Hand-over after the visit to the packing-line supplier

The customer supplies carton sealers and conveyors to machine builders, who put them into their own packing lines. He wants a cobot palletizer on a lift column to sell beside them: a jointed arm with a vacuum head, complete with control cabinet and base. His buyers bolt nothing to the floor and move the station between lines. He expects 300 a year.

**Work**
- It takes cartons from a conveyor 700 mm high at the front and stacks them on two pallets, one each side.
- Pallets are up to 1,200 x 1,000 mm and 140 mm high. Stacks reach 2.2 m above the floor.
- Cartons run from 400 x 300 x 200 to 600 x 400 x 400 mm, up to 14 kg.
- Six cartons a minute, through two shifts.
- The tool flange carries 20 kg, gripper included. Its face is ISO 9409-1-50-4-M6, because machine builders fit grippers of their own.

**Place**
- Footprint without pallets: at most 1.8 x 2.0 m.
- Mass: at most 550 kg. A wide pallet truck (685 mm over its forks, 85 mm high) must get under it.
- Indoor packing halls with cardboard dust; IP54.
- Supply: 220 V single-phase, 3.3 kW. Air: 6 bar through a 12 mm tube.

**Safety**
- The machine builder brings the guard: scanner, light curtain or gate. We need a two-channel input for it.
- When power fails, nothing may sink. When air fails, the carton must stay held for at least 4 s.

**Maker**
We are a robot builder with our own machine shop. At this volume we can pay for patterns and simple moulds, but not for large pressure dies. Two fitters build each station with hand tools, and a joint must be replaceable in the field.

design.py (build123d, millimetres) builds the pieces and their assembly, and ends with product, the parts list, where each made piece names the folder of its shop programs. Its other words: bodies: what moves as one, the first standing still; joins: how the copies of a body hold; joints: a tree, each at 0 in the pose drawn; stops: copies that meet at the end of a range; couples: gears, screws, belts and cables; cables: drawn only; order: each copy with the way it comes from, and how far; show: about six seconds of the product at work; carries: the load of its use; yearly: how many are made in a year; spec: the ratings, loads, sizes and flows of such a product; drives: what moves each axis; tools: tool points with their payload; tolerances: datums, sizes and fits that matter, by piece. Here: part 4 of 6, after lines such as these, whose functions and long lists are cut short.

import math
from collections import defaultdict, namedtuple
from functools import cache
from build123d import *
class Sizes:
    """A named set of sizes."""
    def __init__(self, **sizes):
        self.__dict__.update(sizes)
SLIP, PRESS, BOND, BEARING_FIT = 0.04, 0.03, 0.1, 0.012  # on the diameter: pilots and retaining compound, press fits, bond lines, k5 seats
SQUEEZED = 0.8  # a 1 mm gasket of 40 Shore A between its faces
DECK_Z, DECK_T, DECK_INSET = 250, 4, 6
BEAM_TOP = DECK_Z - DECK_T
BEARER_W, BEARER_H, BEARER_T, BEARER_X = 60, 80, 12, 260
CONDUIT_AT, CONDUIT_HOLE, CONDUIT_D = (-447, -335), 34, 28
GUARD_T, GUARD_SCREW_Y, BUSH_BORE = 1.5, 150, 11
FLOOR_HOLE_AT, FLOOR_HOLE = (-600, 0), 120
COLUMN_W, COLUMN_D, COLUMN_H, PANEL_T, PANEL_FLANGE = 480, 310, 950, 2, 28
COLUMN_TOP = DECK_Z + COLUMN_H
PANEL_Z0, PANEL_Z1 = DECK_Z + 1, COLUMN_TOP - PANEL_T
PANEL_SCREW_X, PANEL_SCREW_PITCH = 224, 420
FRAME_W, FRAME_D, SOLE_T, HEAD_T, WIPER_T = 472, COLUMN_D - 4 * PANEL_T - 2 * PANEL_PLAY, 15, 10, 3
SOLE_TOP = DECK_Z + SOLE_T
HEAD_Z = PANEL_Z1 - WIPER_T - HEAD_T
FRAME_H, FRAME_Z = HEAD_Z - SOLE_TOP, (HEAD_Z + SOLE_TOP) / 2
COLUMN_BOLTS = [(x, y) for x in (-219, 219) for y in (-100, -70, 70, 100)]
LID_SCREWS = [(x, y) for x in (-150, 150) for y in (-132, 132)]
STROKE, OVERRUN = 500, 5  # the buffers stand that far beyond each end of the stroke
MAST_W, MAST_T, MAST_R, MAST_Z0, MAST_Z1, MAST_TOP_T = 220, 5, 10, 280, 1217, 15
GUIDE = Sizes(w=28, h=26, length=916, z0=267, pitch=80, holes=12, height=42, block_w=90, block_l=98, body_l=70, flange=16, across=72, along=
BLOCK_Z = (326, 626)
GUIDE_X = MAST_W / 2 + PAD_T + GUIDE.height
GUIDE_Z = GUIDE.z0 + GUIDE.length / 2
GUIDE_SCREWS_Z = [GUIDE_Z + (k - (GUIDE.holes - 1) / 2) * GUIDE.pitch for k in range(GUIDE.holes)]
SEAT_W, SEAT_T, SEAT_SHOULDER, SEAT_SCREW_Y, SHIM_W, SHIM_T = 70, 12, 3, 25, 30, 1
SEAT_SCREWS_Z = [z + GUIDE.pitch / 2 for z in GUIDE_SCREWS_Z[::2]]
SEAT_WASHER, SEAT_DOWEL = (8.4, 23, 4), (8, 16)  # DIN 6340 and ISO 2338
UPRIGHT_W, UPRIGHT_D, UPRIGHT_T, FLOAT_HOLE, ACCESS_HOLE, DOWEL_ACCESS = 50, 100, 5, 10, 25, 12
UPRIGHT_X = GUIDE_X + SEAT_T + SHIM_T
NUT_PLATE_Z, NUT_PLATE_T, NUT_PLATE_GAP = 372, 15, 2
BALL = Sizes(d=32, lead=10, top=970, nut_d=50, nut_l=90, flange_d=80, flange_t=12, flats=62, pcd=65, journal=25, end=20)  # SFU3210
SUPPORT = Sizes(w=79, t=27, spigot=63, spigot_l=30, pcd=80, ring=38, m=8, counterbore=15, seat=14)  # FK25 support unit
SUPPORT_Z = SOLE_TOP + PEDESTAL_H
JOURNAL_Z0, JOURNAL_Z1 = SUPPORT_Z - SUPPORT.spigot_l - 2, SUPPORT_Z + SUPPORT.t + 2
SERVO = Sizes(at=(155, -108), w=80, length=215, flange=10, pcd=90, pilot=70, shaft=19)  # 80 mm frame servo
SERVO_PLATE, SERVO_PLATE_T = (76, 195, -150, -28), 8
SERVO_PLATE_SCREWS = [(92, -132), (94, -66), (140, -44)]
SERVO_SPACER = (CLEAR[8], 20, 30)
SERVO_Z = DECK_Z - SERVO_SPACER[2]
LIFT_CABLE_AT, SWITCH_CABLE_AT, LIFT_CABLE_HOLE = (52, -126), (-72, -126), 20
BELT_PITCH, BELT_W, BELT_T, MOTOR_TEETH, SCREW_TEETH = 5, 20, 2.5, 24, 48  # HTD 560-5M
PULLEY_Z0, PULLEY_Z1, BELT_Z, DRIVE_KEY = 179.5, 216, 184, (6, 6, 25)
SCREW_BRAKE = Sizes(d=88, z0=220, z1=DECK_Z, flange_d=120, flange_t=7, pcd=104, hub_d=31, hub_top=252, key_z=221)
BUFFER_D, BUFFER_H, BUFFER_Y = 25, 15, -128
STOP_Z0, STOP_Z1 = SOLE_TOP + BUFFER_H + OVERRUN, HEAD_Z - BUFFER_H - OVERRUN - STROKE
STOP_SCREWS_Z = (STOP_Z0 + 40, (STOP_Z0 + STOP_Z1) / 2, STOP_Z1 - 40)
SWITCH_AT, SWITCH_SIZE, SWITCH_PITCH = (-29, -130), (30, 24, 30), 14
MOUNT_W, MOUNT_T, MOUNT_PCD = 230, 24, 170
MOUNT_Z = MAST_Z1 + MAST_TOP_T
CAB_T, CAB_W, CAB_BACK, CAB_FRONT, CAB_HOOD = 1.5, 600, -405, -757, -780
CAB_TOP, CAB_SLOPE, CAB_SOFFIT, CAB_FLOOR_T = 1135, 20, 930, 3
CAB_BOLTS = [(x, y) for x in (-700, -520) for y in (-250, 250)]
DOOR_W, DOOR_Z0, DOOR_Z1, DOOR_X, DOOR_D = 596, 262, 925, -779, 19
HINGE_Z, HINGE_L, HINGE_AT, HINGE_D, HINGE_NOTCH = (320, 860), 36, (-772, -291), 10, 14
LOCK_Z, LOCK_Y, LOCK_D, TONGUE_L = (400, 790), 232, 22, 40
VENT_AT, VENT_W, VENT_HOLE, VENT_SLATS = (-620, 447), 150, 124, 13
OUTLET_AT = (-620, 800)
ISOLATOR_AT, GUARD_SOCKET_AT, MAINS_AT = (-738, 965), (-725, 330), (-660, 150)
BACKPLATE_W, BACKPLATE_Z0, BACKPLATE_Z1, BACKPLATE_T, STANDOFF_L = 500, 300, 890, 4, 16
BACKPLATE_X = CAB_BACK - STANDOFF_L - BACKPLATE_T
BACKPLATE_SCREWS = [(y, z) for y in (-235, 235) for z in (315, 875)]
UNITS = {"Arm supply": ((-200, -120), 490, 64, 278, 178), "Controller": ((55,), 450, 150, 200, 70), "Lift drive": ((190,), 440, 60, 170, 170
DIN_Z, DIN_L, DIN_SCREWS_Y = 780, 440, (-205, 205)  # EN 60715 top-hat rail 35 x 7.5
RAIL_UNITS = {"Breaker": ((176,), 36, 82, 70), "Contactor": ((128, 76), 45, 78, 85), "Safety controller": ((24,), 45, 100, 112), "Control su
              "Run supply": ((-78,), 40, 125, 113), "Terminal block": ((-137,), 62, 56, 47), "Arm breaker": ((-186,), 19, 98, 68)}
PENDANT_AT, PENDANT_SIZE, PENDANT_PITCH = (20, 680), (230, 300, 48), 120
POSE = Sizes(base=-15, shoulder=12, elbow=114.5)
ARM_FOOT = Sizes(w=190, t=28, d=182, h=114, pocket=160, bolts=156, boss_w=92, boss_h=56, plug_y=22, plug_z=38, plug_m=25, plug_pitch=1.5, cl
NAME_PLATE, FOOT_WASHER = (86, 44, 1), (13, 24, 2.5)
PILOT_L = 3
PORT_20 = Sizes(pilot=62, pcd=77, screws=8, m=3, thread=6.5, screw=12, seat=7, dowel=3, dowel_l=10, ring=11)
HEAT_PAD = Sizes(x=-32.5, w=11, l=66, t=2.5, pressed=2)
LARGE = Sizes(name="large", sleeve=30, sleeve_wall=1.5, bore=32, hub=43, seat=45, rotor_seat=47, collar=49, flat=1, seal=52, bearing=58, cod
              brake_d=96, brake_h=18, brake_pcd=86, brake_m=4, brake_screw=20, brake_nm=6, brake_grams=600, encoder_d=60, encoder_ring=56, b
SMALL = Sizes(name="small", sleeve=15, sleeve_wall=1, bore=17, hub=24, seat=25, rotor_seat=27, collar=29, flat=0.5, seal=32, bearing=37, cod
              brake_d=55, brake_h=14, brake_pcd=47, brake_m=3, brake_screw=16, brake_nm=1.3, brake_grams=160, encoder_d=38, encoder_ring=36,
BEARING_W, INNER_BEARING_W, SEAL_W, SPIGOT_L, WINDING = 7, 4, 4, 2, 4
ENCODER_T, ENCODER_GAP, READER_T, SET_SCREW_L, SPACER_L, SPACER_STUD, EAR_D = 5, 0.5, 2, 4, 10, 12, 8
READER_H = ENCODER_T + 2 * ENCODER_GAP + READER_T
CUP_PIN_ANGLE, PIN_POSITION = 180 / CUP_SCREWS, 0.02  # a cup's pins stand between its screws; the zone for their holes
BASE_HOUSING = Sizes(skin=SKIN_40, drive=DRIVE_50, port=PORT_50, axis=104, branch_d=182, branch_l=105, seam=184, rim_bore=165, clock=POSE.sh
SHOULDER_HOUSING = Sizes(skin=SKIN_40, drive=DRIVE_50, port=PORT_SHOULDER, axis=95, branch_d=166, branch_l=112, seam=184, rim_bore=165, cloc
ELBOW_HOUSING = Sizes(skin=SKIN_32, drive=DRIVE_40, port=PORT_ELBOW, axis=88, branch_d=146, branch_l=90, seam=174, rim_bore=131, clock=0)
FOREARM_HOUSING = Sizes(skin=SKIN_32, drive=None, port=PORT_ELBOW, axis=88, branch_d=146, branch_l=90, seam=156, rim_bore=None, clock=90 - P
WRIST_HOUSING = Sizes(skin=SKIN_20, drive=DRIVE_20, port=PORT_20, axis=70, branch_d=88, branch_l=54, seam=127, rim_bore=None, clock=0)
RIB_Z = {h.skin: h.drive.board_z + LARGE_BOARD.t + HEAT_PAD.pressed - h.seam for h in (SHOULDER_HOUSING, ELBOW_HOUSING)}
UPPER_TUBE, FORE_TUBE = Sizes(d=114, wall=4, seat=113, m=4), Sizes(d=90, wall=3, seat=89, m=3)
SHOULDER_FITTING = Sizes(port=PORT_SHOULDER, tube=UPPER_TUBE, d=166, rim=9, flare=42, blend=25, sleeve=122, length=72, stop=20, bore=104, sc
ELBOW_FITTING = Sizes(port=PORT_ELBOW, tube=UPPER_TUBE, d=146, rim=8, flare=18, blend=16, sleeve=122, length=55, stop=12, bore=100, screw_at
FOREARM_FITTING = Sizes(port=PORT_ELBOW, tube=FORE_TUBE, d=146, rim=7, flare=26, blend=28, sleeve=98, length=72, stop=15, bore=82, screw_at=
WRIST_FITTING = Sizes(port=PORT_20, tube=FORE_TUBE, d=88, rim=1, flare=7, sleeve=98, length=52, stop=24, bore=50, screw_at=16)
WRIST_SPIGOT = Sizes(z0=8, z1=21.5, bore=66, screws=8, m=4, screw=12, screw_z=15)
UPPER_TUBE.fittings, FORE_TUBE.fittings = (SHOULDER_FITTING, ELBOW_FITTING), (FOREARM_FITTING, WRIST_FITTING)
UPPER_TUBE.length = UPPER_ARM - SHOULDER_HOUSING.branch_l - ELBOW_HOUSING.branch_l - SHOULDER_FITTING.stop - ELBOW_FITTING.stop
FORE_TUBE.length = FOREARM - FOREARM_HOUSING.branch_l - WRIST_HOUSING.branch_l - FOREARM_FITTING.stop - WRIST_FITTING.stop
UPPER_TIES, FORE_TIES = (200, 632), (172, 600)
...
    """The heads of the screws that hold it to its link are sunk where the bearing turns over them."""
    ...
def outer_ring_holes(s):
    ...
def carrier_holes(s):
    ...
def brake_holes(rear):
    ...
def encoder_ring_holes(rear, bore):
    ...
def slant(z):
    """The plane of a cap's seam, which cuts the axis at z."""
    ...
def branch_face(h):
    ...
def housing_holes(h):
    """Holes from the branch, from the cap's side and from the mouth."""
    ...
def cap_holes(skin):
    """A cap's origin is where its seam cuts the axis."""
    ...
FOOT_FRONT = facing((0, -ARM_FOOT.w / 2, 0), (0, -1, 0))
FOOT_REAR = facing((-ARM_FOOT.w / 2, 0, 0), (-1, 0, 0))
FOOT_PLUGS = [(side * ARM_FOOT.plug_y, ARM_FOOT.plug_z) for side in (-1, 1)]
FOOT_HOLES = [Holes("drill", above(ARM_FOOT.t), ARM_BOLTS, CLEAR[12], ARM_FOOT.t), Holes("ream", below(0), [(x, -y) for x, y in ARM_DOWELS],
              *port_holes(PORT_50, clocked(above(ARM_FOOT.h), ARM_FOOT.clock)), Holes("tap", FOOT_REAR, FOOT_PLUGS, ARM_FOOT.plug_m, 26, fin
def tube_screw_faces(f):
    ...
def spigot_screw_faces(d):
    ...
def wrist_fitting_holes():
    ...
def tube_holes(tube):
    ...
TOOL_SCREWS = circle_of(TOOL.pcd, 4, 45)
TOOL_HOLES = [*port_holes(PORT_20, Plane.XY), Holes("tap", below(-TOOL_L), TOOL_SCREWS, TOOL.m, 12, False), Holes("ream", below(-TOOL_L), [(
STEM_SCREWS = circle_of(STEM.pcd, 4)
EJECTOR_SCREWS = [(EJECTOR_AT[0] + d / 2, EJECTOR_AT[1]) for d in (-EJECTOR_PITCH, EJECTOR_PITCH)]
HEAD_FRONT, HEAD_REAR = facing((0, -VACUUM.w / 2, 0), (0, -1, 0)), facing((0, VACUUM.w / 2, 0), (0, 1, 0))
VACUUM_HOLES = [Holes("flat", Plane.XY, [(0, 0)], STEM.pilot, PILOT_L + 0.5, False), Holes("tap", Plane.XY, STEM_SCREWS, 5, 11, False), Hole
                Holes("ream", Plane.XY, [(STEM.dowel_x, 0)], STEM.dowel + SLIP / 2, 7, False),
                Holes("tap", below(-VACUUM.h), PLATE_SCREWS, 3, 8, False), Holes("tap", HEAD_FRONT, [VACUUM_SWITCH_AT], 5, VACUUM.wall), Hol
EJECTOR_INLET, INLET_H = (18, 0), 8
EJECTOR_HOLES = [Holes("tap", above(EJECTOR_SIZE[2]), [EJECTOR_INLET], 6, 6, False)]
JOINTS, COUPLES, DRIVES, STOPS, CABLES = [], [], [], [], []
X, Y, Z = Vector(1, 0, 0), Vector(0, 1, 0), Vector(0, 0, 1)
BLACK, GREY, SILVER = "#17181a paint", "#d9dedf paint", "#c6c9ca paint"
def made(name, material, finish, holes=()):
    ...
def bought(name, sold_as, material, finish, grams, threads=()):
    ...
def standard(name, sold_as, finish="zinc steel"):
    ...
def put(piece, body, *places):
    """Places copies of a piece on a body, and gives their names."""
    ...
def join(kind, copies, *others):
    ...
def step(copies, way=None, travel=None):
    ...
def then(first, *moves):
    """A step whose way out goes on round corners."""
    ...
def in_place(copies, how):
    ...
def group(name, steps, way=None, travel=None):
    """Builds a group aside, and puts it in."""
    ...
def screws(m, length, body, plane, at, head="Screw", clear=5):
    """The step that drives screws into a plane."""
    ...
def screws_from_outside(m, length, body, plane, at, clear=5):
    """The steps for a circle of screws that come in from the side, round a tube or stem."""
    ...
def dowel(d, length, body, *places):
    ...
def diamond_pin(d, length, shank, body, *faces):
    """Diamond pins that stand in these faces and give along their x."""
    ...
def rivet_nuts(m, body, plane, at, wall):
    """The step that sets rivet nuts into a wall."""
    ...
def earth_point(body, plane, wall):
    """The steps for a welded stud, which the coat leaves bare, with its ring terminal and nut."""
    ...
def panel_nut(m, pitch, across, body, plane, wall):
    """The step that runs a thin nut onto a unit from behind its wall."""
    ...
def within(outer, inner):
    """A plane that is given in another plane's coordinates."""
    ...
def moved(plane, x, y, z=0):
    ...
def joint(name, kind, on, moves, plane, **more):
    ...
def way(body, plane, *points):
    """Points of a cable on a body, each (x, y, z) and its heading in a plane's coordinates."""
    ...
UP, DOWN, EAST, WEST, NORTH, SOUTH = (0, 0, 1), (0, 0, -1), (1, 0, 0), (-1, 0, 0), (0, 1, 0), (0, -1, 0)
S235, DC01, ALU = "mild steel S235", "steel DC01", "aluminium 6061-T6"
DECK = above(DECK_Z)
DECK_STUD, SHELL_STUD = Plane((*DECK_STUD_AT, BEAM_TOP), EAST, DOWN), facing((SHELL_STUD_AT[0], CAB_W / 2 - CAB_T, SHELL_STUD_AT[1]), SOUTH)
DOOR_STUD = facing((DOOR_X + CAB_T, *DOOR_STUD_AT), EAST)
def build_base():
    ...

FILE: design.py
def build_lift():
    sides = (Rot(0, 0, 0), Rot(0, 0, 180))
    sole = put(made("Column sole", S235, BLACK, SOLE_HOLES), "frame", DECK)
    uprights = put(made("Upright", S235, BLACK), "frame", *[side * Pos(UPRIGHT_X + UPRIGHT_W / 2, 0, SOLE_TOP) for side in sides])
    posts = put(made("Corner post", S235, BLACK, POST_HOLES), "frame", *[side * flip * Pos(-FRAME_W / 2, -FRAME_D / 2, 0) for side in (Pos(0, 0, FRAME_Z) * s for s in sides) for flip in (Rot(0, 0, 0), Rot(0, 180, 0))])
    head = put(made("Column head", S235, BLACK, HEAD_HOLES), "frame", above(HEAD_Z))
    join("weld", uprights + posts, sole, head)
    order = [step(sole), step(uprights + posts, UP, 20), step(head, UP, 20)]

    unit = "ball screw support unit FK25, two angular contact bearings 7205"
    support = put(bought("Support housing", unit, "steel", "blackened steel", 1200), "frame", above(SUPPORT_Z)) + put(bought("Support ring", unit, "steel", "steel", 300), "ball screw", above(SUPPORT_Z))
    buffer = bought("Buffer", "rubber buffer 25 x 15, M8 stud", "rubber", "black rubber", 20, thread(True, 8, 1.25, 0, -9))
    switch = bought("Limit switch", "inductive proximity switch, block, 8 mm range, 24 V 10 mA", "PBT-GF30", "#e0801c plastic", 40)
    buffers = put(buffer, "frame", Pos(0, BUFFER_Y, SOLE_TOP), Pos(0, BUFFER_Y, HEAD_Z) * Rot(180, 0, 0))
    order += [step(put(made("Pedestal", ALU, "aluminium"), "frame", above(SOLE_TOP)), UP, 20), step(support, UP, 40), screws(SUPPORT.m, 70, "frame", above(SUPPORT_Z + SUPPORT.seat), SUPPORT_SCREWS),
              step(buffers[:1], UP, 15), step(buffers[1:], DOWN, 15),
              step(join("snap", put(bought("Sole bush", "snap bush 20, bore 11, long", "PA6", "black plastic", 4), "frame", *[Pos(*at, SOLE_TOP) for at in (LIFT_CABLE_AT, SWITCH_CABLE_AT)]), sole), UP, 30),
              step(put(switch, "frame", Pos(*SWITCH_AT, SOLE_TOP), Pos(*SWITCH_AT, HEAD_Z - SWITCH_SIZE[2])), SOUTH, 40),
              screws(4, 40, "frame", above(SOLE_TOP + SWITCH_SIZE[2]), SWITCH_SCREWS), screws(4, 40, "frame", below(HEAD_Z - SWITCH_SIZE[2]), [(x, -y) for x, y in SWITCH_SCREWS])]

    mast = put(made("Mast", S235, BLACK, MAST_HOLES), "mast", above(MAST_Z0))
    pad_faces = [Plane(side * Plane((MAST_W / 2, 0, MAST_Z0), UP, EAST).location) for side in sides]
    nut_plate = join("weld", put(made("Nut plate", S235, BLACK, NUT_PLATE_HOLES), "mast", above(NUT_PLATE_Z)), mast)
    top = join("weld", put(made("Mast top", S235, BLACK, MAST_TOP_HOLES), "mast", above(MAST_Z1)), mast)
    inner = [step(mast), step(nut_plate, DOWN, 120), step(top, UP, 20)]
    inner += [step(join("weld", put(made("Block pad", S235, BLACK, PAD_HOLES), "mast", face), mast), face.z_dir, 20) for face in pad_faces]
    inner += [rivet_nuts(8, "mast", facing((0, -MAST_W / 2, 0), SOUTH), [(0, z) for z in STOP_SCREWS_Z], mast)]
    for k, side in enumerate(sides):
        faces = [Plane(side * Plane((GUIDE_X, 0, z), UP, WEST).location) for z in BLOCK_Z]
        inner += [step(put(bought("Guide block", "linear guide block HGW30CC, 38 kN", "bearing steel 100Cr6", "steel", 1160), "mast", *faces), -faces[0].z_dir, 20)]
        inner += [screws(8, 25, "mast", Plane(f.offset(GUIDE.height - GUIDE.flange).location * Rot(180, 0, 0)), BLOCK_SCREWS) for f in faces]
        # Each rail is screwed to its seat and slid into its blocks on the bench
        face = Plane(side * Plane((GUIDE_X, 0, GUIDE_Z), UP, WEST).location)
        seat = put(made("Rail seat", S235, "blackened steel", SEAT_HOLES), "frame", face.offset(-SEAT_T))
        rail = put(bought("Guide rail", f"linear guide rail HGR30 x {GUIDE.length}", "bearing steel 100Cr6", "steel", 4090), "frame", face)
        inner += group(f"guide {k + 1}", [step(seat), step(rail, face.z_dir, 20), screws(8, 25, "frame", face.offset(GUIDE_SEAT), [(z - GUIDE_Z, 0) for z in GUIDE_SCREWS_Z], clear=15)], UP, 1000)
    unit = "ball screw SFU3210 x 790 with flange nut, ends machined"
    screw = put(bought("Ball screw", unit, "steel", "steel", 4170, threads_of(SHAFT_END_HOLES) + thread(True, BALL.journal, 1.5, JOURNAL_Z0, SCREW_BRAKE.hub_top)), "ball screw", Pos())
    nut = put(bought("Ball nut", unit, "steel", "steel", 950), "mast", above(NUT_PLATE_Z))
    inner += [step(screw + nut, DOWN, 700), screws(8, 25, "mast", below(NUT_PLATE_Z - BALL.flange_t), BALL_NUT_SCREWS)]
    order += group("mast", inner, UP, 1030)
    for k, side in enumerate(sides):
        wall = Plane(side * facing((UPRIGHT_X, 0, 0), EAST).location)
        washers = put(bought("Seat washer", "hardened washer DIN 6340, 8.4 x 23 x 4", "steel C45", "blackened steel", 11), "frame", *[moved(wall, *at, UPRIGHT_T) for at in SEAT_SCREWS])
        pins = join("press", dowel(*SEAT_DOWEL, "frame", *[moved(wall, *at, UPRIGHT_T - SEAT_DOWEL[1]) for at in SEAT_DOWELS]), [uprights[k], f"Rail seat-{k + 1}"])
        order += [step(put(made("Seat shim", "stainless steel 304", "stainless steel"), "frame", *[moved(wall, 0, z, -SHIM_T) for z in SEAT_SCREWS_Z]), -wall.x_dir, UPRIGHT_D),
                  step(washers, wall.z_dir, UPRIGHT_W), screws(8, 20, "frame", wall.offset(UPRIGHT_T + SEAT_WASHER[2]), SEAT_SCREWS, clear=UPRIGHT_W), step(pins, wall.z_dir, UPRIGHT_W + SEAT_DOWEL[1])]
    bar_face = Plane((0, -MAST_W / 2, STOP_Z0), UP, SOUTH)
    bar = put(made("Stop bar", S235, "zinc steel"), "mast", bar_face)
    lock_nut = put(bought("Bearing nut", "precision lock nut M25x1.5", "steel", "blackened steel", 110, thread(False, BALL.journal, 1.5, 0, 17)), "ball screw", above(JOURNAL_Z0 - 17))
    order += [step(bar, SOUTH, 50), screws(8, 40, "mast", bar_face.offset(STOP_SEAT), STOP_HOLES[0].at), step(lock_nut, DOWN, 80)]

    unit = "AC servo motor 80 mm, 220 V 1 kW, 3.2 N m, with brake and absolute encoder"
    at_servo = Pos(*SERVO.at, 0)
    servo = put(bought("Servo case", unit, "aluminium", "black paint", 3400), "frame", at_servo) + put(bought("Servo shaft", unit, "steel", "steel", 1100, threads_of(SHAFT_END_HOLES)), "lift motor", at_servo)
    plate = put(made("Servo plate", S235, "zinc steel", SERVO_PLATE_HOLES), "frame", above(SERVO_Z - SERVO_PLATE_T))
    spacers = put(bought("Servo spacer", "spacer sleeve {} x {} x {}".format(*SERVO_SPACER), "steel", "zinc steel", 59), "frame", *[Pos(x, y, SERVO_Z) for x, y in SERVO_PLATE_SCREWS])
    order += group("servo", [step(plate), step(servo, UP, 50), screws(6, 16, "frame", moved(above(SERVO_Z), *SERVO.at, SERVO.flange), SERVO_SCREWS), step(spacers, UP, 20)], DOWN, 240)
    order += [screws(8, 50, "frame", below(SERVO_Z - SERVO_PLATE_T), [(x, -y) for x, y in SERVO_PLATE_SCREWS])]

    def key(body, at, bore, z):
        return step(put(bought("Drive key", "parallel key DIN 6885 6 x 6 x 25", "steel C45", "steel", 7), body, at * Pos(bore / 2 - 3.5, 0, z)), EAST, 8)

    def end_screw(body, at, z):
        washer = put(bought("End washer", "shaft end washer 6.6 x 28 x 3", "steel", "zinc steel", 13), body, at * Pos(0, 0, z - 3))
        return [step(washer, DOWN, 10), screws(6, 16, body, within(Plane(at), below(z - 3)), [(0, 0)])]

    # The loaded mast turns the screw back with 2.5 N m
    b, unit = SCREW_BRAKE, "spring-applied holding brake, 8 N m, 24 V 20 W, with pulse sensor"
    brake = put(bought("Screw brake body", unit, "steel", "blackened steel", 1300), "frame", Pos()) + put(bought("Screw brake hub", unit, "steel", "steel", 180), "ball screw", Pos())
    order += [key("ball screw", Pos(), BALL.end, b.key_z), step(brake, DOWN, 80), screws(6, 20, "frame", below(b.z1 - b.flange_t), [(x, -y) for x, y in SCREW_BRAKE_SCREWS])]

    pulleys = []
    for name, teeth, bore, grams, body, at in (("Screw pulley", SCREW_TEETH, BALL.end, 290, "ball screw", Pos()), ("Motor pulley", MOTOR_TEETH, SERVO.shaft, 70, "lift motor", at_servo)):
        pulleys += put(bought(name, f"toothed pulley HTD 5M, {teeth} teeth, bore {bore} with keyway", "aluminium", "aluminium", grams), body, at)
        order += [key(body, at, bore, BELT_Z), step(pulleys[-1:], DOWN, 45), *end_screw(body, at, PULLEY_Z0)]
    belt = put(bought("Belt", "toothed belt HTD 560-5M-20", "rubber", "black rubber", 45), "frame", Pos(0, 0, BELT_Z) * Rot(0, 0, 180 + math.degrees(math.atan2(SERVO.at[1], SERVO.at[0]))))
    order += [in_place(belt, "wound")]
    order = group("lift", order, UP, 100)
    order += [then(screws(12, 35, "frame", above(SOLE_TOP), [at for at in COLUMN_BOLTS if at[0] * side > 0]), X * side * 33, Z * 200) for side in (-1, 1)]
    under = above(BEAM_TOP - BEARER_H - GUARD_T)
    guard = put(made("Belt guard", DC01, BLACK), "frame", under)
    bushes = put(bought("Snap bush", "snap bush 20, bore 11", "PA6", "black plastic", 1), "frame", *[moved(under, *at, GUARD_T) for at in (LIFT_CABLE_AT, SWITCH_CABLE_AT)])
    order += group("guard", [step(guard), step(join("snap", bushes, guard), UP, 15)], DOWN, 200) + [screws(5, 10, "frame", below(under.origin.Z), GUARD_SCREWS, "Button screw")]

    order += [step(put(made("End panel", DC01, BLACK), "frame", side * Pos(COLUMN_W / 2, 0, PANEL_Z0)), Plane(side).x_dir, 40) for side in sides]
    for side in sides:
        face = Plane(side * facing((0, PANEL_T - COLUMN_D / 2, 0), SOUTH).location)
        order += [step(put(made("Face panel", DC01, BLACK), "frame", face), face.z_dir, 20),
                  screws(5, 10, "frame", face.offset(PANEL_T), [(x, z) for x in (-PANEL_SCREW_X, PANEL_SCREW_X) for z in PANEL_SCREWS_Z], "Button screw")]
    order += [step(put(made("Wiper", "rubber NBR", "black rubber"), "frame", above(HEAD_Z + HEAD_T)), UP, 60), step(put(made("Column lid", DC01, BLACK), "frame", above(PANEL_Z1)), UP, 60),
              screws(5, 12, "frame", above(COLUMN_TOP), LID_SCREWS, "Button screw")]

    joint("lift", "slide", "frame", "mast", above(MOUNT_Z), range=[-OVERRUN, STROKE + OVERRUN])
    joint("ball screw", "hinge", "frame", "ball screw", above(SUPPORT_Z))
    joint("lift motor", "hinge", "frame", "lift motor", moved(DECK, *SERVO.at))
    STOPS.extend({"joint": "lift", "at": at, "between": [bar[0], buffer]} for at, buffer in zip((-OVERRUN, STROKE + OVERRUN), buffers))
    COUPLES.append({"follows": "ball screw", "drive": "lift", "ratio": -360 / BALL.lead, "between": screw + nut, "unit": True})
    COUPLES.append({"follows": "lift motor", "drive": "ball screw", "between": pulleys[::-1], "belt": belt[0]})
    DRIVES.append({"joint": "lift", "by": servo, "rated": 3400, "peak": 3400, "speed": 100, "brake": True})  # the drive's torque limit is set to rated, which the column head bears
    return order


BACKPLATE = facing((BACKPLATE_X, 0, 0), WEST)
FAR_WALL, NEAR_WALL = facing((0, CAB_W / 2, 0), NORTH), facing((0, -CAB_W / 2, 0), SOUTH)
SWITCHGEAR = {"Arm supply": ("power supply 220 V to 48 V, 3 kW, 62.5 A, with current sharing", 4000), "Controller": ("robot controller 24 V 40 W, with field bus master and I/O", 1400),
              "Lift drive": ("servo drive 220 V 1 kW, 14 A peak, with safe torque off and a separately fed brake output", 1500), "Brake shunt": ("shunt regulator 48 V with resistor, 200 W", 700),
              "Breaker": ("circuit breaker 2-pole C25, 230 V", 230), "Contactor": ("safety contactor 4-pole 40 A with mirror contact, coil 24 V 5 W", 480),
              "Safety controller": ("safety controller 24 V 4 W, PL d category 3, with four two-channel inputs, a pulse input and delayed outputs", 240),
              "Control supply": ("power supply 220 V to 24 V, 150 W", 600), "Run supply": ("power supply 220 V to 48 V, 96 W, limited to 2 A", 550),
              "Terminal block": ("terminal block and fused 24 V distributor", 160), "Arm breaker": ("hydraulic-magnetic circuit breaker 63 A for 80 V DC, trips from 79 A, and in 5 s at 125 A", 130)}


def build_cabinet():
    shell = put(made("Cabinet shell", DC01, GREY), "frame", Pos())
    floor = join("weld", put(made("Cabinet floor", DC01, GREY), "frame", DECK), shell)
    top = join("weld", put(made("Cabinet top", DC01, GREY), "frame", Pos()), shell)
    wall = Plane.YZ.offset(CAB_FRONT)
    frame = join("weld", put(made("Door frame", DC01, GREY), "frame", wall), shell, floor, top)
    standoffs = join("press", put(standard("Standoff", f"STANDOFF M6x{STANDOFF_L}"), "frame", *[moved(facing((CAB_BACK, 0, 0), WEST), *at) for at in BACKPLATE_SCREWS]), shell)
    rims = join("weld", put(made("Seal rim", DC01, GREY), "frame", *[Plane((CAB_FRONT, 0, SEAL_Z + side * SEAL_RIM_L), Z * side, WEST) for side in (-1, 1)]), frame)
    order = [step(shell), step(floor, DOWN, 20), step(frame, WEST, 40), step(top, WEST, 400), *[step([rim], WEST, 20) for rim in rims], step(standoffs, EAST, 20), *earth_point("frame", SHELL_STUD, shell)]

    inner = [step(put(made("Backplate", "aluminium 5052-H32", "aluminium", BACKPLATE_HOLES), "frame", BACKPLATE.offset(-BACKPLATE_T)))]
    for name, (ys, z, *sizes) in UNITS.items():
        inner += [step(put(bought(name, SWITCHGEAR[name][0], "aluminium", "aluminium" if name != "Lift drive" else "black plastic", SWITCHGEAR[name][1]), "frame", *[moved(BACKPLATE, y, z) for y in ys]), WEST, 20),
                  screws(4, 6, "frame", BACKPLATE.offset(2), unit_screws(name))]
    rail = put(bought("DIN rail", f"top-hat rail 35 x 7.5 x {DIN_L}", "steel", "zinc steel", 150), "frame", moved(BACKPLATE, 0, DIN_Z))
    lug = put(bought("Earth lug", "ring terminal M4, 4 to 6 mm2", "copper", "tin", 0.6), "frame", moved(BACKPLATE, *EARTH_AT))
    inner += [step(rail + lug, WEST, 20), screws(4, 6, "frame", BACKPLATE.offset(1), [(y, DIN_Z) for y in DIN_SCREWS_Y] + [EARTH_AT])]
    for name, (ys, *sizes) in RAIL_UNITS.items():
        inner += [step(join("snap", put(bought(name, SWITCHGEAR[name][0], "PA6 V0", "#b9bcbe plastic", SWITCHGEAR[name][1]), "frame", *[moved(BACKPLATE, y, DIN_Z) for y in ys]), rail), WEST, 20)]
    backplate = group("backplate", inner, WEST, 380) + [screws(6, 12, "frame", BACKPLATE, BACKPLATE_SCREWS)]

    m22, lamp, knuckle = thread(True, 22, 1, 0, -14), "three-colour signal tower with buzzer, on a folding foot with a friction hinge, 24 V 2 W", within(moved(SLOPE, *PANEL_SPOTS[4]), KNUCKLE)
    tower = put(bought("Signal tower", lamp, "PC", "white plastic", 110), "signal tower", knuckle)
    joint("signal tower", "hinge", "frame", "signal tower", knuckle, range=[0, 90], holds_by=["Signal lamp-1", *tower])
    units = [(bought("Push button", "push button 22 mm, 24 V 1 A", "stainless steel 304", "stainless steel", 40, m22), moved(SLOPE, *at)) for at in PANEL_SPOTS[:3]]
    units += [(bought("Stop button", "emergency stop button 22 mm, two break contacts", "PA6", "#d3202a plastic", 60, m22), moved(SLOPE, *PANEL_SPOTS[3])),
              (bought("Signal lamp", lamp, "PC", "white plastic", 70, m22), moved(SLOPE, *PANEL_SPOTS[4])),
              (bought("Isolator", "rotary isolator switch 2-pole, 230 V 40 A, for a padlock", "PA6 V0", "#d3202a plastic", 130, m22), moved(FAR_WALL, -ISOLATOR_AT[0], ISOLATOR_AT[1]))]
    for piece, face in units:
        order += [step(put(piece, "frame", face) + tower * (piece == "Signal lamp"), face.z_dir, 55), then(panel_nut(22, 1, 27, "frame", face, CAB_T), -Z * 250, -X * 400)]
    face = Plane((*MAINS_AT, DECK_Z), EAST, DOWN)
    order += [step(put(bought("Mains gland", "cable gland M20x1.5 with strain relief", "PA6", "black plastic", 12, thread(True, 20, 1.5, 0, -10)), "frame", face), DOWN, 20), panel_nut(20, 1.5, 26, "frame", face, CAB_FLOOR_T)]
    face = moved(FAR_WALL, -GUARD_SOCKET_AT[0], GUARD_SOCKET_AT[1])
    guards = bought("Guard socket", "panel socket, 8-pole, M20x1.5 fixing, for the two-channel protective stop of a safety scanner, light curtain or gate", "brass", "nickel", 30, thread(True, 20, 1.5, 0, -12))
    order += [step(put(guards, "frame", face), NORTH, 20), panel_nut(20, 1.5, 26, "frame", face, CAB_T)]
    fan = put(bought("Filter fan", "filter fan 150, 24 V 6 W", "ABS", "#e9ebe6 plastic", 520), "frame", moved(NEAR_WALL, *VENT_AT))
    outlet = put(bought("Outlet filter", "outlet filter 150", "ABS", "#e9ebe6 plastic", 160), "frame", moved(FAR_WALL, -OUTLET_AT[0], OUTLET_AT[1]))
    order += backplate + [step(join("snap", fan, shell), SOUTH, 70), step(join("snap", outlet, shell), NORTH, 30)]
    order = group("cabinet", order, UP, 40) + [then(screws(8, 25, "frame", DECK.offset(CAB_FLOOR_T), CAB_BOLTS, clear=50), -X * 300)]
    entry = put(bought("Entry plate", "snap-in cable entry plate 120, with gripping membranes", "PA6", "grey plastic", 60), "frame", moved(DECK, *FLOOR_HOLE_AT, CAB_FLOOR_T))
    order += [then(step(join("snap", entry, ["Deck-1"]), UP, 60), -X * 300)]

    skin, outside = Plane.YZ.offset(DOOR_X), facing((DOOR_X, 0, 0), WEST)
    door = put(made("Door", DC01, GREY), "door", skin)
    pins = [Pos(*HINGE_AT, z) for z in HINGE_Z]
    fixed = put(bought("Frame leaf", "cabinet hinge 36, zinc", "zinc", "black paint", 30, threads_of(FRAME_LEAF_HOLES)), "frame", *pins)
    moving = put(bought("Door leaf", "cabinet hinge 36, zinc", "zinc", "black paint", 22, threads_of(DOOR_LEAF_HOLES)), "door", *pins)
    order += [step(pair, WEST, 30) for pair in zip(fixed, moving)] + [screws(4, 6, "frame", wall.offset(CAB_T), FRAME_LEAF_SCREWS)]
    pendant = put(bought("Teach pendant", "teach pendant with 10 inch touch screen, two-channel stop button and three-position enabling switch, 24 V 12 W, in its holder", "ABS", "#2c3138 plastic", 1500, threads_of(PENDANT_HOLES)), "door", moved(outside, -PENDANT_AT[0], PENDANT_AT[1]))
    seal = join("glue", put(bought("Door seal", "self-adhesive closed-cell foam strip 8 x 5", "foam", "black foam", 12), "door", moved(skin, 0, SEAL_Z, CAB_T)), door)
    inner = [step(door), *earth_point("door", DOOR_STUD, door), step(seal, EAST, 20), step(pendant, WEST, 20), screws(4, 10, "door", skin.offset(CAB_T), PENDANT_SCREWS)]
    opened = {}
    for name, z in zip(("lower lock", "upper lock"), LOCK_Z):
        face, unit = Plane((DOOR_X, LOCK_Y, z), NORTH, WEST), "quarter-turn lock 22, with stops and a friction spring"
        pair = put(bought("Lock barrel", unit, "zinc", "chrome", 40, thread(True, LOCK_D, 1, 0, -18)), "door", face) + put(bought("Lock spindle", unit, "zinc", "chrome", 20, threads_of(SPINDLE_HOLES)), name, face)
        tongue = put(bought("Lock tongue", "tongue 40 for a quarter-turn lock", "steel", "zinc steel", 18), name, face.offset(TONGUE_Z - TONGUE_T))
        inner += [step(pair, WEST, 35), panel_nut(LOCK_D, 1, 27, "door", face, CAB_T), step(tongue, EAST, 10), screws(5, 8, name, within(face, below(TONGUE_Z - TONGUE_T)), [(0, 0)], "Button screw")]
        joint(name, "hinge", "door", name, face, range=[0, 90], holds_by=pair)
        opened[name] = 90
    joint("door", "hinge", "frame", "door", Plane(pins[0]), range=[0, 194], after=opened, holds_by="hand")
    order += [{"group": "door", "steps": inner}, then(step(["@door"], SOUTH, 14), -X * 80), screws(4, 8, "door", outside, [(-y, z) for y, z in DOOR_LEAF_SCREWS], "Button screw")]
    return order


def ball_bearing(code, bore, outside, width, inner_body, outer_body, *planes):
    """The inner and the outer rings of thin ball bearings."""
    unit = f"BEARING {code}" if code == SMALL.code else f"ball bearing {code}, {bore} x {outside} x {width}"
    grams = (outside**2 - bore**2) * width / 500
    return [put(bought(f"Bearing {code} {ring}", unit, "bearing steel 100Cr6", "steel", round(grams * share, 1)), body, *planes) for ring, body, share in (("inner", inner_body, 0.8), ("outer", outer_body, 1.2))]


def encoder_steps(kind, sold_as, rear, bore, tip, body, plane):
    """An encoder's ring, and its set screw, whose tip bears at the radius tip."""
    ring = bought(f"{kind} encoder ring {rear.name}", f"{sold_as}, {bore} x {rear.encoder_ring}", "steel", "blackened steel", round((rear.encoder_ring**2 - bore**2) / 33), threads_of(encoder_ring_holes(rear, bore)))
    return [step(put(ring, body, plane), plane.z_dir, 30), screws(3, SET_SCREW_L, body, within(plane, facing((tip + SET_SCREW_L, 0, ENCODER_T / 2), EAST)), [(0, 0)], "Set screw", 15)]

def build_drive(name, s, ratio, housing, output, fixed, turning):
    """A drive without its housing, closed and run in on the bench, and then screwed to its link. It stands on the plane housing, on the body fixed; its output stands on the plane output, on the body turning."""
    rear, rotor, up, n, over = s.rear, f"{name} rotor", housing.z_dir, s.size, s.sleeve_z1 + 10
    grams = dict(zip(("outer", "inner", "spline", "cup", "cam", "stator", "rotor"), s.grams))
    motor = f"frameless servo motor {s.stator_d} x {s.stator_l}, 48 V {s.watts} W, {s.motor_nm} N m, with thermistor"
    gear, roller, tag = f"strain wave reducer, cup set size {n}, ratio {ratio}", f"sealed crossed roller output bearing for size {n}, {s.outer} mm", f"{n} i{ratio}"

    shaft = put(made(f"Rotor shaft {n}", "steel C45", "steel"), rotor, housing)
    magnets = join("glue", put(bought(f"Rotor {n}", motor, "steel", "nickel", grams["rotor"]), rotor, housing), shaft)
    # The front bearing takes the wave generator's thrust both ways: its inner ring is pressed on with retaining compound, and its outer ring is bonded
    inners, outers = ball_bearing(rear.code, rear.seat, rear.bearing, BEARING_W, rotor, fixed, housing.offset(s.front_z), housing.offset(s.rear_z))
    join("press", inners, shaft)
    on_sleeve, in_shaft = ball_bearing(rear.inner_code, rear.sleeve, rear.inner, INNER_BEARING_W, turning, rotor, housing.offset(s.shaft_z1 - INNER_BEARING_W))
    join("glue", in_shaft, shaft)
    shield = join("glue", put(made(f"Bearing shield {n}", ALU, "aluminium"), fixed, housing), outers[:1])
    # Two lip seals keep the grease in the reducer: one round the shaft, and one between shaft and sleeve; both run on ground tracks of 55 HRC
    seal = join("press", put(bought(f"Shaft seal {rear.name}", f"radial lip seal {rear.seat} x {rear.seal} x {SEAL_W}", "rubber FKM", "black rubber", 3), fixed, housing.offset(s.shield_z)), shield)
    inner_seal = join("press", put(bought(f"Sleeve seal {rear.name}", f"radial lip seal {rear.sleeve} x {rear.inner} x {rear.inner_seal_w}", "rubber FKM", "black rubber", 2), rotor, housing.offset(s.spline_z0)), shaft)
    carrier = put(made(f"Motor carrier {n}", ALU, "aluminium", carrier_holes(s)), fixed, housing)
    stator = join("press", put(bought(f"Stator {n}", motor, "copper", "copper", grams["stator"]), fixed, housing), carrier)
    spring = put(bought(f"Wave spring {rear.name}", f"wave spring washer for a {rear.bearing} mm bearing, 60 N as fitted", "spring steel", "blackened steel", 2), fixed, housing.offset(s.rear_z + BEARING_W))
    cam = join("glue", put(bought(f"Wave generator {tag}", gear, "steel", "steel", grams["cam"]), rotor, housing), shaft)
    rotor_steps = [step(shaft), step(magnets, -up, 80), step([inners[0], outers[0]], -up, 40), step(inner_seal, -up, 10), step(on_sleeve + in_shaft, up, 10)]
    # The rear bearing goes in before the stator; a tube backs its inner ring while the shaft is pressed in
    motor_steps = [step(carrier), step(spring, -up, 80), step([inners[1], outers[1]], -up, 80), step(stator, -up, s.stator_l + 25), *group(f"{name} rotor", rotor_steps, -up, 110),
                   *group(f"{name} shield", [step(shield), step(seal, -up, 10)], -up, 40), step(cam, -up, 25)]

    flange = put(made(f"Output flange {n}", "steel C45", "blackened steel", output_flange_holes(s)), turning, output)
    pin = join("press", dowel(s.port.dowel, s.port.dowel_l, turning, moved(output, 0, s.port.pcd / 2, -s.port.dowel)), flange)
    pins = join("press", diamond_pin(*cup_pin(s), turning, *[clocked(moved(output, x, y, s.ring_z), CUP_PIN_ANGLE) for x, y in cup_pins(s)]), flange)
    ring = put(bought(f"Seam seal {n}", f"O-ring {seal_groove(s)[0]:.0f} x {s.cord}, coated for turning", "rubber NBR", "black rubber", 2), turning, output.offset(s.port.seat / 2))
    sleeve = join("press", put(made(f"Cable sleeve {n}", "case-hardening steel 16MnCr5", "blackened steel"), turning, output), flange)
    bearing = put(bought(f"Output outer ring {n}", roller, "bearing steel 100Cr6", "steel", grams["outer"], threads_of(outer_ring_holes(s))), fixed, housing)
    bearing += put(bought(f"Output inner ring {n}", roller, "bearing steel 100Cr6", "steel", grams["inner"]), turning, output)
    cup = put(bought(f"Flexspline {tag}", gear, "steel", "steel", grams["cup"]), turning, output)
    spline = put(bought(f"Circular spline {tag}", gear, "steel", "blackened steel", grams["spline"]), fixed, housing)
    bush = bought(f"Sleeve bush {rear.name}", f"slit flanged cable bush for a {rear.sleeve} mm tube", "PA6", "white plastic", 0.5)
    bushes = [join("glue", put(bush, turning, plane), sleeve if k else flange) for k, plane in enumerate((within(output, below(-PILOT_L)), output.offset(s.sleeve_z1)))]
    face_ring, half = standard(f"Spline ring {n}", f"ORING {s.pilot}x{s.ring_cord}", "black rubber"), ring_step(s)[1] / 2
    face_rings = put(face_ring, fixed, housing.offset(s.spline_z0 - half), housing.offset(s.spline_z1 + half))
    order = [step(flange), step(pin, -up, 20), step(pins, up, 25), step(sleeve, up, 25), step(bushes[0], -up, 10), in_place(ring, "opened"),
             step(bearing, up, over), step(cup, up, over), screws(s.boss_m, s.boss_screw, turning, output.offset(s.cup_z + s.boss_t), cup_screws(s)),
             step(face_rings[:1], up, over), step(spline, up, over), step(face_rings[1:], up, over),
             *group(f"{name} motor", motor_steps, up, over), screws(s.m, s.short_screw, fixed, housing.offset(s.web_z0 - s.m - 0.5), spline_screws(s, False))]

    # Brake, encoders and board are only screwed on, and come off from the cap's side
    unit = f"spring-applied disc brake {rear.brake_d}, {rear.brake_nm} N m, 24 V 8 W, with hand release"
    brake = put(bought(f"Brake body {rear.name}", unit, "steel", "blackened steel", rear.brake_grams, threads_of(brake_holes(rear))), fixed, housing.offset(s.brake_z))
    brake += put(bought(f"Brake disc {rear.name}", unit, "steel", "steel", rear.brake_grams // 8), rotor, housing.offset(s.brake_z))
    head = put(bought(f"Encoder head {rear.name}", f"double-sided read head for two {rear.encoder_ring} mm encoder rings, 5 V", "FR4", "#1d5c34 plastic", 12), fixed, housing.offset(s.encoder_z))
    spacer = bought("Spacer", f"hex spacer M3 x {SPACER_L}, stud {SPACER_STUD}", "brass", "brass", 2, thread(True, 3, 0.5, 0, -SPACER_STUD) + thread(False, 3, 0.5, SPACER_L, 0.8))
    order += [step(brake, up, 50), screws(rear.brake_m, rear.brake_screw, fixed, housing.offset(s.encoder_z - rear.brake_m - 0.3), brake_screws(rear)),
              *encoder_steps("Motor", "magnetic encoder ring, 17 bit", rear, rear.hub, rear.hub / 2 - rear.flat, rotor, housing.offset(s.encoder_z + ENCODER_GAP)), step(head, up, 30),
              *encoder_steps("Output", "absolute magnetic encoder ring, 20 bit", rear, rear.sleeve, (rear.sleeve - BEARING_FIT) / 2, turning, Plane(housing.offset(s.absolute_z).location * Rot(0, 0, 180))),
              step(bushes[1], up, 10), step(put(spacer, fixed, *[moved(housing, x, y, s.encoder_z + READER_H) for x, y in spacer_spots(rear)]), up, 20)]
    joint(rotor, "hinge", fixed, rotor, housing.offset(s.front_z))
    return Sizes(steps=group(f"{name} drive", order, up, 20) + [port_step(s.port, turning, output, s.web_z0)], motor=stator + magnets, gear=cam + cup)


def build_cap(h, plane, body):
    n, seam = h.skin.size, plane.offset(h.seam)
    order = [step(put(made(f"Cap gasket {n}", "rubber NBR", "black rubber"), body, within(plane, slant(h.seam - (1 + SQUEEZED) / 2))), plane.z_dir, 80),
             step(put(made(f"Cap {n}", "aluminium A356", SILVER), body, seam), plane.z_dir, 80)]
    return order + [screws(3, 16, body, within(seam, holes.plane), holes.at) for holes in cap_holes(h.skin) if holes.kind == "drill"]


def close_joint(h, housing, body):
    """Screws a housing to its drive, and adds board and cap."""
    s, rear, on_board = h.drive, h.drive.rear, housing.offset(h.drive.board_z + h.drive.rear.board.t)
    board = put(made(f"Drive board {rear.name}", "FR4", "#1d6b3a plastic"), body, housing.offset(s.board_z))
    order = [screws(s.m, s.long_screw, body, housing.offset(s.web_z1), spline_screws(s, True), clear=h.seam - s.web_z1), step(board, housing.z_dir, 30), screws(3, 8, body, on_board, spacer_spots(rear))]
    if h.skin in RIB_Z:
        pad = bought("Heat pad", f"self-adhesive insulating thermal gap pad {HEAT_PAD.w} x {HEAT_PAD.l} x {HEAT_PAD.t}, conductivity 5", "silicone", "#7f9fc4 rubber", 6)
        order += [step(join("glue", put(pad, body, on_board), board), housing.z_dir, 30)]
    return order + build_cap(h, housing, body)


def put_housing(name, h, body, plane):
    return put(made(name, "aluminium A356", SILVER, [holes for side in housing_holes(h) for holes in side]), body, plane)


def port_step(port, body, plane, clear):
    return screws(port.m, port.screw, body, plane.offset(port.seat), port_screws(port), clear=clear)


def fitting_steps(f, body, plane):
    return screws_from_outside(f.port.m, f.port.screw, body, plane.offset(f.port.seat), port_screws(f.port), clear=f.flare)


def put_fitting(name, f, body, plane, holes=()):
    """A fitting on its face, with its dowel, and the steps that screw it to its tube."""
    fitting = put(made(name, ALU, BLACK, holes), body, plane)
    pin = join("press", dowel(f.port.dowel, f.port.dowel_l, body, moved(plane, 0, f.port.pcd / 2, -f.port.dowel)), fitting)
    return fitting, pin, [screws(f.tube.m, 8, body, within(plane, face), [(0, 0)], "Sunk screw") for face in tube_screw_faces(f)]


# The arm's plane: REACH runs out along it, and ACROSS along the shoulder, elbow and wrist pitch axes
REACH = Vector(cos(POSE.base), sin(POSE.base), 0)
ACROSS = Z.cross(REACH)
UPPER = REACH * sin(POSE.shoulder) + Z * cos(POSE.shoulder)
FORE = REACH * sin(POSE.shoulder + POSE.elbow) + Z * cos(POSE.shoulder + POSE.elbow)
FOOT = above(MOUNT_Z + MOUNT_T)


def meeting(h, point, branch, axis):
    """The plane of a housing whose branch points along branch and ends at point."""
    return Plane(point - branch * h.branch_l - axis * h.axis, branch, axis)


J1 = Plane(FOOT.origin + Z * ARM_FOOT.h, ACROSS, Z)
J1_PORT = within(J1, branch_face(BASE_HOUSING))
J2 = Plane(J1_PORT.origin, UPPER, ACROSS)
J2_PORT = within(J2, branch_face(SHOULDER_HOUSING))
J3 = meeting(ELBOW_HOUSING, J2_PORT.origin + UPPER * (SHOULDER_FITTING.stop + UPPER_TUBE.length + ELBOW_FITTING.stop), -UPPER, ACROSS)
J3_PORT = within(J3, branch_face(ELBOW_HOUSING))
ELBOW = Plane(J3.origin, FORE, -ACROSS)
ELBOW_PORT = within(ELBOW, branch_face(FOREARM_HOUSING))
J4 = meeting(WRIST_HOUSING, ELBOW_PORT.origin + FORE * (FOREARM_FITTING.stop + FORE_TUBE.length + WRIST_FITTING.stop), -FORE, -ACROSS)
J5 = meeting(WRIST_HOUSING, J4.origin, -ACROSS, -REACH)
J6 = meeting(WRIST_HOUSING, J5.origin, -REACH, Z)
J4_PORT, J5_PORT, J6_PORT = (within(plane, branch_face(WRIST_HOUSING)) for plane in (J4, J5, J6))
FLANGE = Plane(J6.origin, X, Z)
HEAD_TOP = FLANGE.offset(-TOOL_L - STEM.length)

# Axes: name, housing, its plane and body, the output's plane and body, ratio, angle as drawn, rated and peak N m, degrees a second
# Rated is the motor's torque times the ratio, at an efficiency of 70 to 75 %
AXES = [Sizes(name=name, h=h, plane=plane, fixed=fixed, output=output, turning=turning, ratio=ratio, angle=angle, rated=rated, peak=peak, speed=speed) for name, h, plane, fixed, output, turning, ratio, angle, rated, peak, speed in (
    ("base", BASE_HOUSING, J1, "turret", clocked(Plane(J1.origin), ARM_FOOT.clock), "mast", 100, POSE.base, 430, 738, 180),
    ("shoulder", SHOULDER_HOUSING, J2, "upper arm", clocked(J1_PORT, BASE_HOUSING.clock), "turret", 160, POSE.shoulder, 688, 1170, 120),
    ("elbow", ELBOW_HOUSING, J3, "upper arm", within(ELBOW, clocked(below(0), FOREARM_HOUSING.clock)), "forearm", 120, POSE.elbow, 315, 675, 150),
    ("wrist pitch", WRIST_HOUSING, J4, "forearm", J5_PORT, "wrist", 100, POSE.shoulder + POSE.elbow - 90, 52, 107, 210),
    ("wrist yaw", WRIST_HOUSING, J5, "wrist", J6_PORT, "hand", 100, 0, 52, 107, 180),
    ("tool roll", WRIST_HOUSING, J6, "hand", FLANGE, "tool", 100, -POSE.base, 52, 107, 210))]


def build_arm():
    plate = put(made("Mount plate", ALU, "aluminium", MOUNT_HOLES), "mast", above(MOUNT_Z))
    (d, length, shank), (first, (x, y)) = ARM_PIN, ARM_DOWELS
    pins = join("press", dowel(d, length, "mast", moved(FOOT, *first, -shank)) + diamond_pin(*ARM_PIN, "mast", clocked(moved(FOOT, x, y), math.degrees(math.atan2(y, x)))), plate)
    foot = put(made("Arm foot", ALU, BLACK, FOOT_HOLES), "mast", FOOT)
    label = join("glue", put(made("Name plate", "aluminium 5052-H32", "aluminium"), "mast", moved(within(FOOT, FOOT_FRONT), 0, ARM_FOOT.boss_h / 2 + 2)), foot)
    washers = put(standard("Washer M12", "ISO7089 M12"), "mast", *[moved(FOOT, *at, ARM_FOOT.t) for at in ARM_BOLTS])
    order = [step(plate, UP, 20), screws(12, 25, "mast", above(MOUNT_Z + MOUNT_SEAT), MOUNT_SCREWS), step(pins, UP, 30), step(foot, UP, 30),
             step(washers, UP, 30), screws(12, 50, "mast", FOOT.offset(ARM_FOOT.t + FOOT_WASHER[2]), ARM_BOLTS), step(label, SOUTH, 10)]
    for name, sold_as, finish, at in (("Power connector", "circular connector pair M25, keyed, 48 V 80 A, 125 A for 10 s, with earth", "black plastic", FOOT_PLUGS[1]), ("Signal connector", "circular connector pair M25, keyed, shielded, for the field bus and the run line", "nickel", FOOT_PLUGS[0])):
        order += [step(put(bought(name, sold_as, "brass", finish, 150, thread(True, ARM_FOOT.plug_m, ARM_FOOT.plug_pitch, 0, -14)), "mast", moved(within(FOOT, FOOT_REAR), *at)), WEST, 20)]

    drives = [build_drive(a.name, a.h.drive, a.ratio, a.plane, a.output, a.fixed, a.turning) for a in AXES]
    for k, (a, drive) in enumerate(zip(AXES, drives)):
        carried = k < 2  # the first two housings turn on their outputs; the others turn theirs
        joint(a.name, "hinge", *((a.turning, a.fixed) if carried else (a.fixed, a.turning)), a.plane.offset(a.h.drive.flange_t + a.h.drive.ring_w / 2), range=[-180 - a.angle, 180 - a.angle])
        COUPLES.append({"follows": f"{a.name} rotor", "drive": a.name, "ratio": a.ratio if carried else -a.ratio, "between": drive.gear, "unit": True})
        DRIVES.append({"joint": a.name, "by": drive.motor, "rated": a.rated, "peak": a.peak, "speed": a.speed, "brake": True})

    def closed(k):
        return close_joint(AXES[k].h, AXES[k].plane, AXES[k].fixed)

    for k, name in enumerate(("Base housing", "Shoulder housing")):
        a = AXES[k]
        order += drives[k].steps + [step(put_housing(name, a.h, a.fixed, a.plane), a.plane.z_dir, 220)] + closed(k)

    # The tubes are bonded into their fittings in a jig, and screwed
    lower, lower_pin, lower_screws = put_fitting("Shoulder fitting", SHOULDER_FITTING, "upper arm", J2_PORT)
    upper, upper_pin, upper_screws = put_fitting("Elbow fitting", ELBOW_FITTING, "upper arm", J3_PORT)
    tube = join("glue", put(made("Upper tube", ALU, BLACK, tube_holes(UPPER_TUBE)), "upper arm", J2_PORT.offset(SHOULDER_FITTING.stop)), lower, upper)
    order += group("upper link", [step(lower), step(lower_pin, -UPPER, 20), step(tube, UPPER, 60), step(upper, UPPER, 60), step(upper_pin, UPPER, 20), *lower_screws, *upper_screws], UPPER, 20)
    order += [*fitting_steps(SHOULDER_FITTING, "upper arm", J2_PORT), step(put_housing("Elbow housing", ELBOW_HOUSING, "upper arm", J3), UPPER, 20), *fitting_steps(ELBOW_FITTING, "upper arm", J3_PORT)]
    order += group("elbow", [step(put_housing("Forearm housing", FOREARM_HOUSING, "forearm", ELBOW)), *drives[2].steps], -ACROSS, 200) + closed(2)

    upper, upper_pin, upper_screws = put_fitting("Forearm fitting", FOREARM_FITTING, "forearm", ELBOW_PORT)
    lower, lower_pin, lower_screws = put_fitting("Wrist fitting", WRIST_FITTING, "forearm", J4_PORT, wrist_fitting_holes())
    sleeve = put(made("Wrist sleeve", ALU, BLACK), "forearm", J4_PORT)
    tube = join("glue", put(made("Forearm tube", ALU, BLACK, tube_holes(FORE_TUBE)), "forearm", ELBOW_PORT.offset(FOREARM_FITTING.stop)), sleeve, upper)
    order += group("fore link", [step(sleeve), step(tube, -FORE, 60), step(upper, -FORE, 70), step(upper_pin, -FORE, 20), *lower_screws, *upper_screws], FORE, 20)
    order += [*fitting_steps(FOREARM_FITTING, "forearm", ELBOW_PORT), *build_cap(FOREARM_HOUSING, ELBOW, "forearm")]
    order += group("wrist root", [step(lower), step(lower_pin, FORE, 15), step(put_housing("Wrist housing", WRIST_HOUSING, "forearm", J4), FORE, 15), port_step(PORT_20, "forearm", J4_PORT, WRIST_SPIGOT.z1)], FORE, 30)
    order += [screws(WRIST_SPIGOT.m, WRIST_SPIGOT.screw, "forearm", within(J4_PORT, face), [(0, 0)], "Sunk screw") for face in spigot_screw_faces(WRIST_FITTING.sleeve)]
    for k, carried in ((3, put_housing("Wrist housing", WRIST_HOUSING, "wrist", J5)), (4, put_housing("Wrist housing", WRIST_HOUSING, "hand", J6)), (5, put(made("Tool flange", ALU, BLACK, TOOL_HOLES), "tool", FLANGE))):
        order += group(AXES[k].name, [step(carried), *drives[k].steps], -AXES[k].plane.z_dir, 160) + closed(k)
    return order


def build_gripper():
    v = VACUUM
    body = put(made("Vacuum body", ALU, BLACK, VACUUM_HOLES), "tool", HEAD_TOP)
    under = HEAD_TOP.offset(-v.h - SQUEEZED - v.plate_t)
    plate = put(made("Valve plate", ALU, BLACK), "tool", under)
    valves = join("press", put(bought("Flow valve", "self-closing vacuum flow valve, knurled, press-in 10", "aluminium", "aluminium", 3), "tool", *[moved(under, x, y, v.plate_t) for x, y in PORTS]), plate)
    foam = join("glue", put(made("Foam pad", "foam", "black foam"), "tool", under.offset(-v.foam_t)), plate)
    stem = put(made("Stem", ALU, "aluminium"), "tool", HEAD_TOP)
    pin = join("press", dowel(TOOL.dowel, 16, "tool", moved(HEAD_TOP, TOOL.pcd / 2, 0, STEM.length - STEM.top_t)), stem)
    foot_pin = join("press", dowel(STEM.dowel, 12, "tool", moved(HEAD_TOP, STEM.dowel_x, 0, STEM.foot_t - 12)), stem)
    stud, (bore, cord) = thread(True, 5, 0.8, 0, -6), EJECTOR_RING
    ejector = bought("Ejector", "multi-stage vacuum ejector, 300 l/min from 100 l/min of air at 3 to 6 bar, with non-return valve and normally shut release valve 24 V 1 W", "aluminium", "black plastic", 130, threads_of(EJECTOR_HOLES))
    inlet = bought("Inlet fitting", "push-in fitting M6 for 8 mm tube", "brass", "nickel", 7, thread(True, 6, 1, 0, -5))
    # The ejector's screws and the vacuum switch pass into a chamber, and are set with thread sealant
    head = [step(body), step(put(made("Vacuum gasket", "rubber NBR", "black rubber"), "tool", HEAD_TOP.offset(-v.h - (1 + SQUEEZED) / 2)), DOWN, 10),
            *group("valve plate", [step(plate), step(valves, UP, 15)], DOWN, 20), screws(3, 10, "tool", within(under, below(0)), PLATE_SCREWS, "Sunk screw"), step(foam, DOWN, 10),
            step(put(standard("Ejector ring", f"ORING {bore}x{cord}", "black rubber"), "tool", moved(HEAD_TOP, *EJECTOR_AT, 0.4 * cord)), UP, 10),
            step(put(ejector, "tool", moved(HEAD_TOP, *EJECTOR_AT)), UP, 10), step(put(inlet, "tool", moved(moved(HEAD_TOP, *EJECTOR_AT), *EJECTOR_INLET, EJECTOR_SIZE[2])), UP, 10),
            screws(4, 20, "tool", HEAD_TOP.offset(EJECTOR_SIZE[2]), EJECTOR_SCREWS),
            step(put(bought("Vacuum switch", "vacuum switch M5, 24 V 20 mA", "PBT-GF30", "#9a9da0 plastic", 20, stud), "tool", moved(within(HEAD_TOP, HEAD_FRONT), *VACUUM_SWITCH_AT)), SOUTH, 10),
            step(put(bought("Carton probe", "photoelectric sensor, miniature, M5 stud, 24 V 20 mA", "PBT-GF30", "black plastic", 15, stud), "tool", moved(within(HEAD_TOP, HEAD_REAR), *PROBE_AT)), NORTH, 10)]
    order = group("stem", [step(stem), step(pin, UP, 20), step(foot_pin, DOWN, 20)], DOWN, 20) + screws_from_outside(6, 20, "tool", within(HEAD_TOP, below(STEM.length - STEM.top_t)), TOOL_SCREWS)
    order += group("vacuum head", head, DOWN, 20) + screws_from_outside(5, 16, "tool", HEAD_TOP.offset(STEM.foot_t), STEM_SCREWS)
    for name, tube, body, planes, link in (("Upper tie", UPPER_TUBE, "upper arm", UPPER_TIE_PLANES, "Upper tube-1"), ("Forearm tie", FORE_TUBE, "forearm", FORE_TIE_PLANES, "Forearm tube-1")):
        order += [in_place(join("tie", put(bought(name, f"cable tie 4.5 x {round(tube.d * 4, -1)}", "PA6", "white plastic", 3), body, *planes), [link]), "tied")]
    order += [in_place(put(bought("Conduit tie", "cable tie 9 x 140", "PA6", "white plastic", 1.5), "frame", *[Plane(at, z_dir=to) for body, at, to in CONDUIT_WAY[1:4:2]]), "tied")]
    order += [in_place(put(bought("Bundle tie", "cable tie 9 x 200", "PA6", "white plastic", 2.2), "mast", *BUNDLE_PLANES), "tied")]
    return order


# The hose lies on the far side of the upper arm, and on top of the forearm a little behind it
OVER_FORE = (ACROSS.cross(FORE) * -cos(35) + ACROSS * sin(35)).normalized()
UPPER_TIE_PLANES = [Plane(J2_PORT.origin + UPPER * (at - SHOULDER_HOUSING.branch_l), -ACROSS, UPPER) for at in UPPER_TIES]
FORE_TIE_PLANES = [Plane(ELBOW_PORT.origin + FORE * (at - FOREARM_HOUSING.branch_l), -OVER_FORE, FORE) for at in FORE_TIES]
# The power conduit: up from the deck, round a loop between cabinet and column, and to the arm's foot
CONDUIT_WAY = [("frame", (*CONDUIT_AT, DECK_Z), UP), ("frame", (-435, -332, 290), (0.55, 0.15, 0.82)), ("frame", (-385, -318, 322), (1, 0.4, 0.3)), ("frame", (-305, -262, 338), (1, 1, 0.15)), ("frame", (-266, -150, 365), (0.05, 1, 0.1)),
               ("frame", (-262, 40, 380), (0, 1, 0.1)), ("frame", (-262, 140, 490), UP), ("frame", (-268, 45, 598), (-0.15, -1, 0.05)),
               ("frame", (-305, -65, 602), (-0.4, -1, 0)), ("mast", (-355, -150, 668), (-0.3, -0.3, 1)), ("mast", (-386, -152, 838), (0, 0.08, 1)), ("mast", (-368, -125, 975), (0.28, 0.25, 1)), ("mast", (-272, -52, 1218), (0.55, 0.3, 1))]
BUNDLE_PLANES = [Plane(at, Vector(to).cross(Vector(1, 0.2, 0)) * -1, to) for body, at, to in (CONDUIT_WAY[9], *CONDUIT_WAY[11:])]
ORDER = build_base() + build_lift() + build_cabinet() + build_arm() + build_gripper()

# ================================================================ cables and hoses

WORLD = Plane.XY
BEND = 3.3  # a cable's bend radius, in diameters
BUS_D = 2


def socket(a, name):
    """The mouth of a socket on a joint's board, and the way in which its lead leaves."""
    s, board = a.h.drive, a.h.drive.rear.board
    x, y, angle, high = board.sockets[name]
    return Vector(x, y, s.board_z + board.t + high), Vector(cos(angle), sin(angle), 0)


def from_socket(a, name, d, reach):
    """Straight out of a socket, and down at reach from its mouth."""
    (at, to), r = socket(a, name), BEND * d
    return way(a.fixed, a.plane, (at, to), (at + to * (reach - r), to), (at + to * reach - Z * r, DOWN))


def down_sleeve(a, name, d):
    """From a joint's board through its sleeve, to its output."""
    at, to = socket(a, name)
    return from_socket(a, name, d, math.hypot(at.X, at.Y) + d + 0.5) + way(a.turning, a.plane, ((0, 0, -PILOT_L - 2), DOWN))


def to_branch(a):
    """From a joint's board through its notch, past the motor and into the branch."""
    s, h, d = a.h.drive, a.h, a.h.drive.rear.harness
    r, x, y, z = BEND * d, s.carrier_d / 2 + 1.6 * d, 0.8 * socket(a, "branch")[0].Y * (s.rear is LARGE), max(h.axis, s.web_z1 + d)
    if h is BASE_HOUSING:  # there it drops past the web's edge, to the shoulder's sleeve
        x, y, z = s.outer / 2 + d - 1, 0, h.axis
    return from_socket(a, "branch", d, s.rear.board.notch[0] + 2 * d - socket(a, "branch")[0].X) + way(a.fixed, a.plane, ((x, y, z + r), DOWN), ((x + r, y, z), EAST))


def bus_down_sleeve(a):
    """The bus cable, with the run line, from its socket through the sleeve."""
    at, r = socket(a, "bus")[0], BEND * BUS_D
    out = Vector(at.X, at.Y, 0).normalized()
    mouth = out * a.h.drive.rear.sleeve / 6
    return way(a.fixed, a.plane, (at, -out), (mouth + out * r + Z * at.Z, -out), (mouth + Z * (at.Z - r), DOWN)) + way(a.turning, a.plane, (mouth - Z * (PILOT_L + 2), DOWN))


def bus_to_branch(a):
    """The bus cable from its other socket to the notch, and on with the harness."""
    (at, to), r, rear = socket(a, "bus on"), BEND * BUS_D, a.h.drive.rear
    x, y, z = rear.board.notch[0] + 2 * rear.harness, socket(a, "branch")[0].Y, at.Z + 3
    return way(a.fixed, a.plane, (at, to), ((x, at.Y + x - at.X, z), NORTH), ((x, y - r, z), NORTH), ((x, y, z - r), DOWN)) + to_branch(a)[3:]


def round_the_edge(a, name, end):
    """A thin lead from its socket round the board's edge, to a point under the board."""
    at, to = socket(a, name)
    x, r = -math.sqrt(a.h.drive.rear.board.d**2 / 4 - at.Y**2), (at.Z - end[2]) / 2
    return way(a.fixed, a.plane, (at, to), ((x, at.Y, at.Z), WEST), ((x - r, at.Y, at.Z - r), DOWN), ((x, at.Y, end[2]), EAST), (end, EAST))
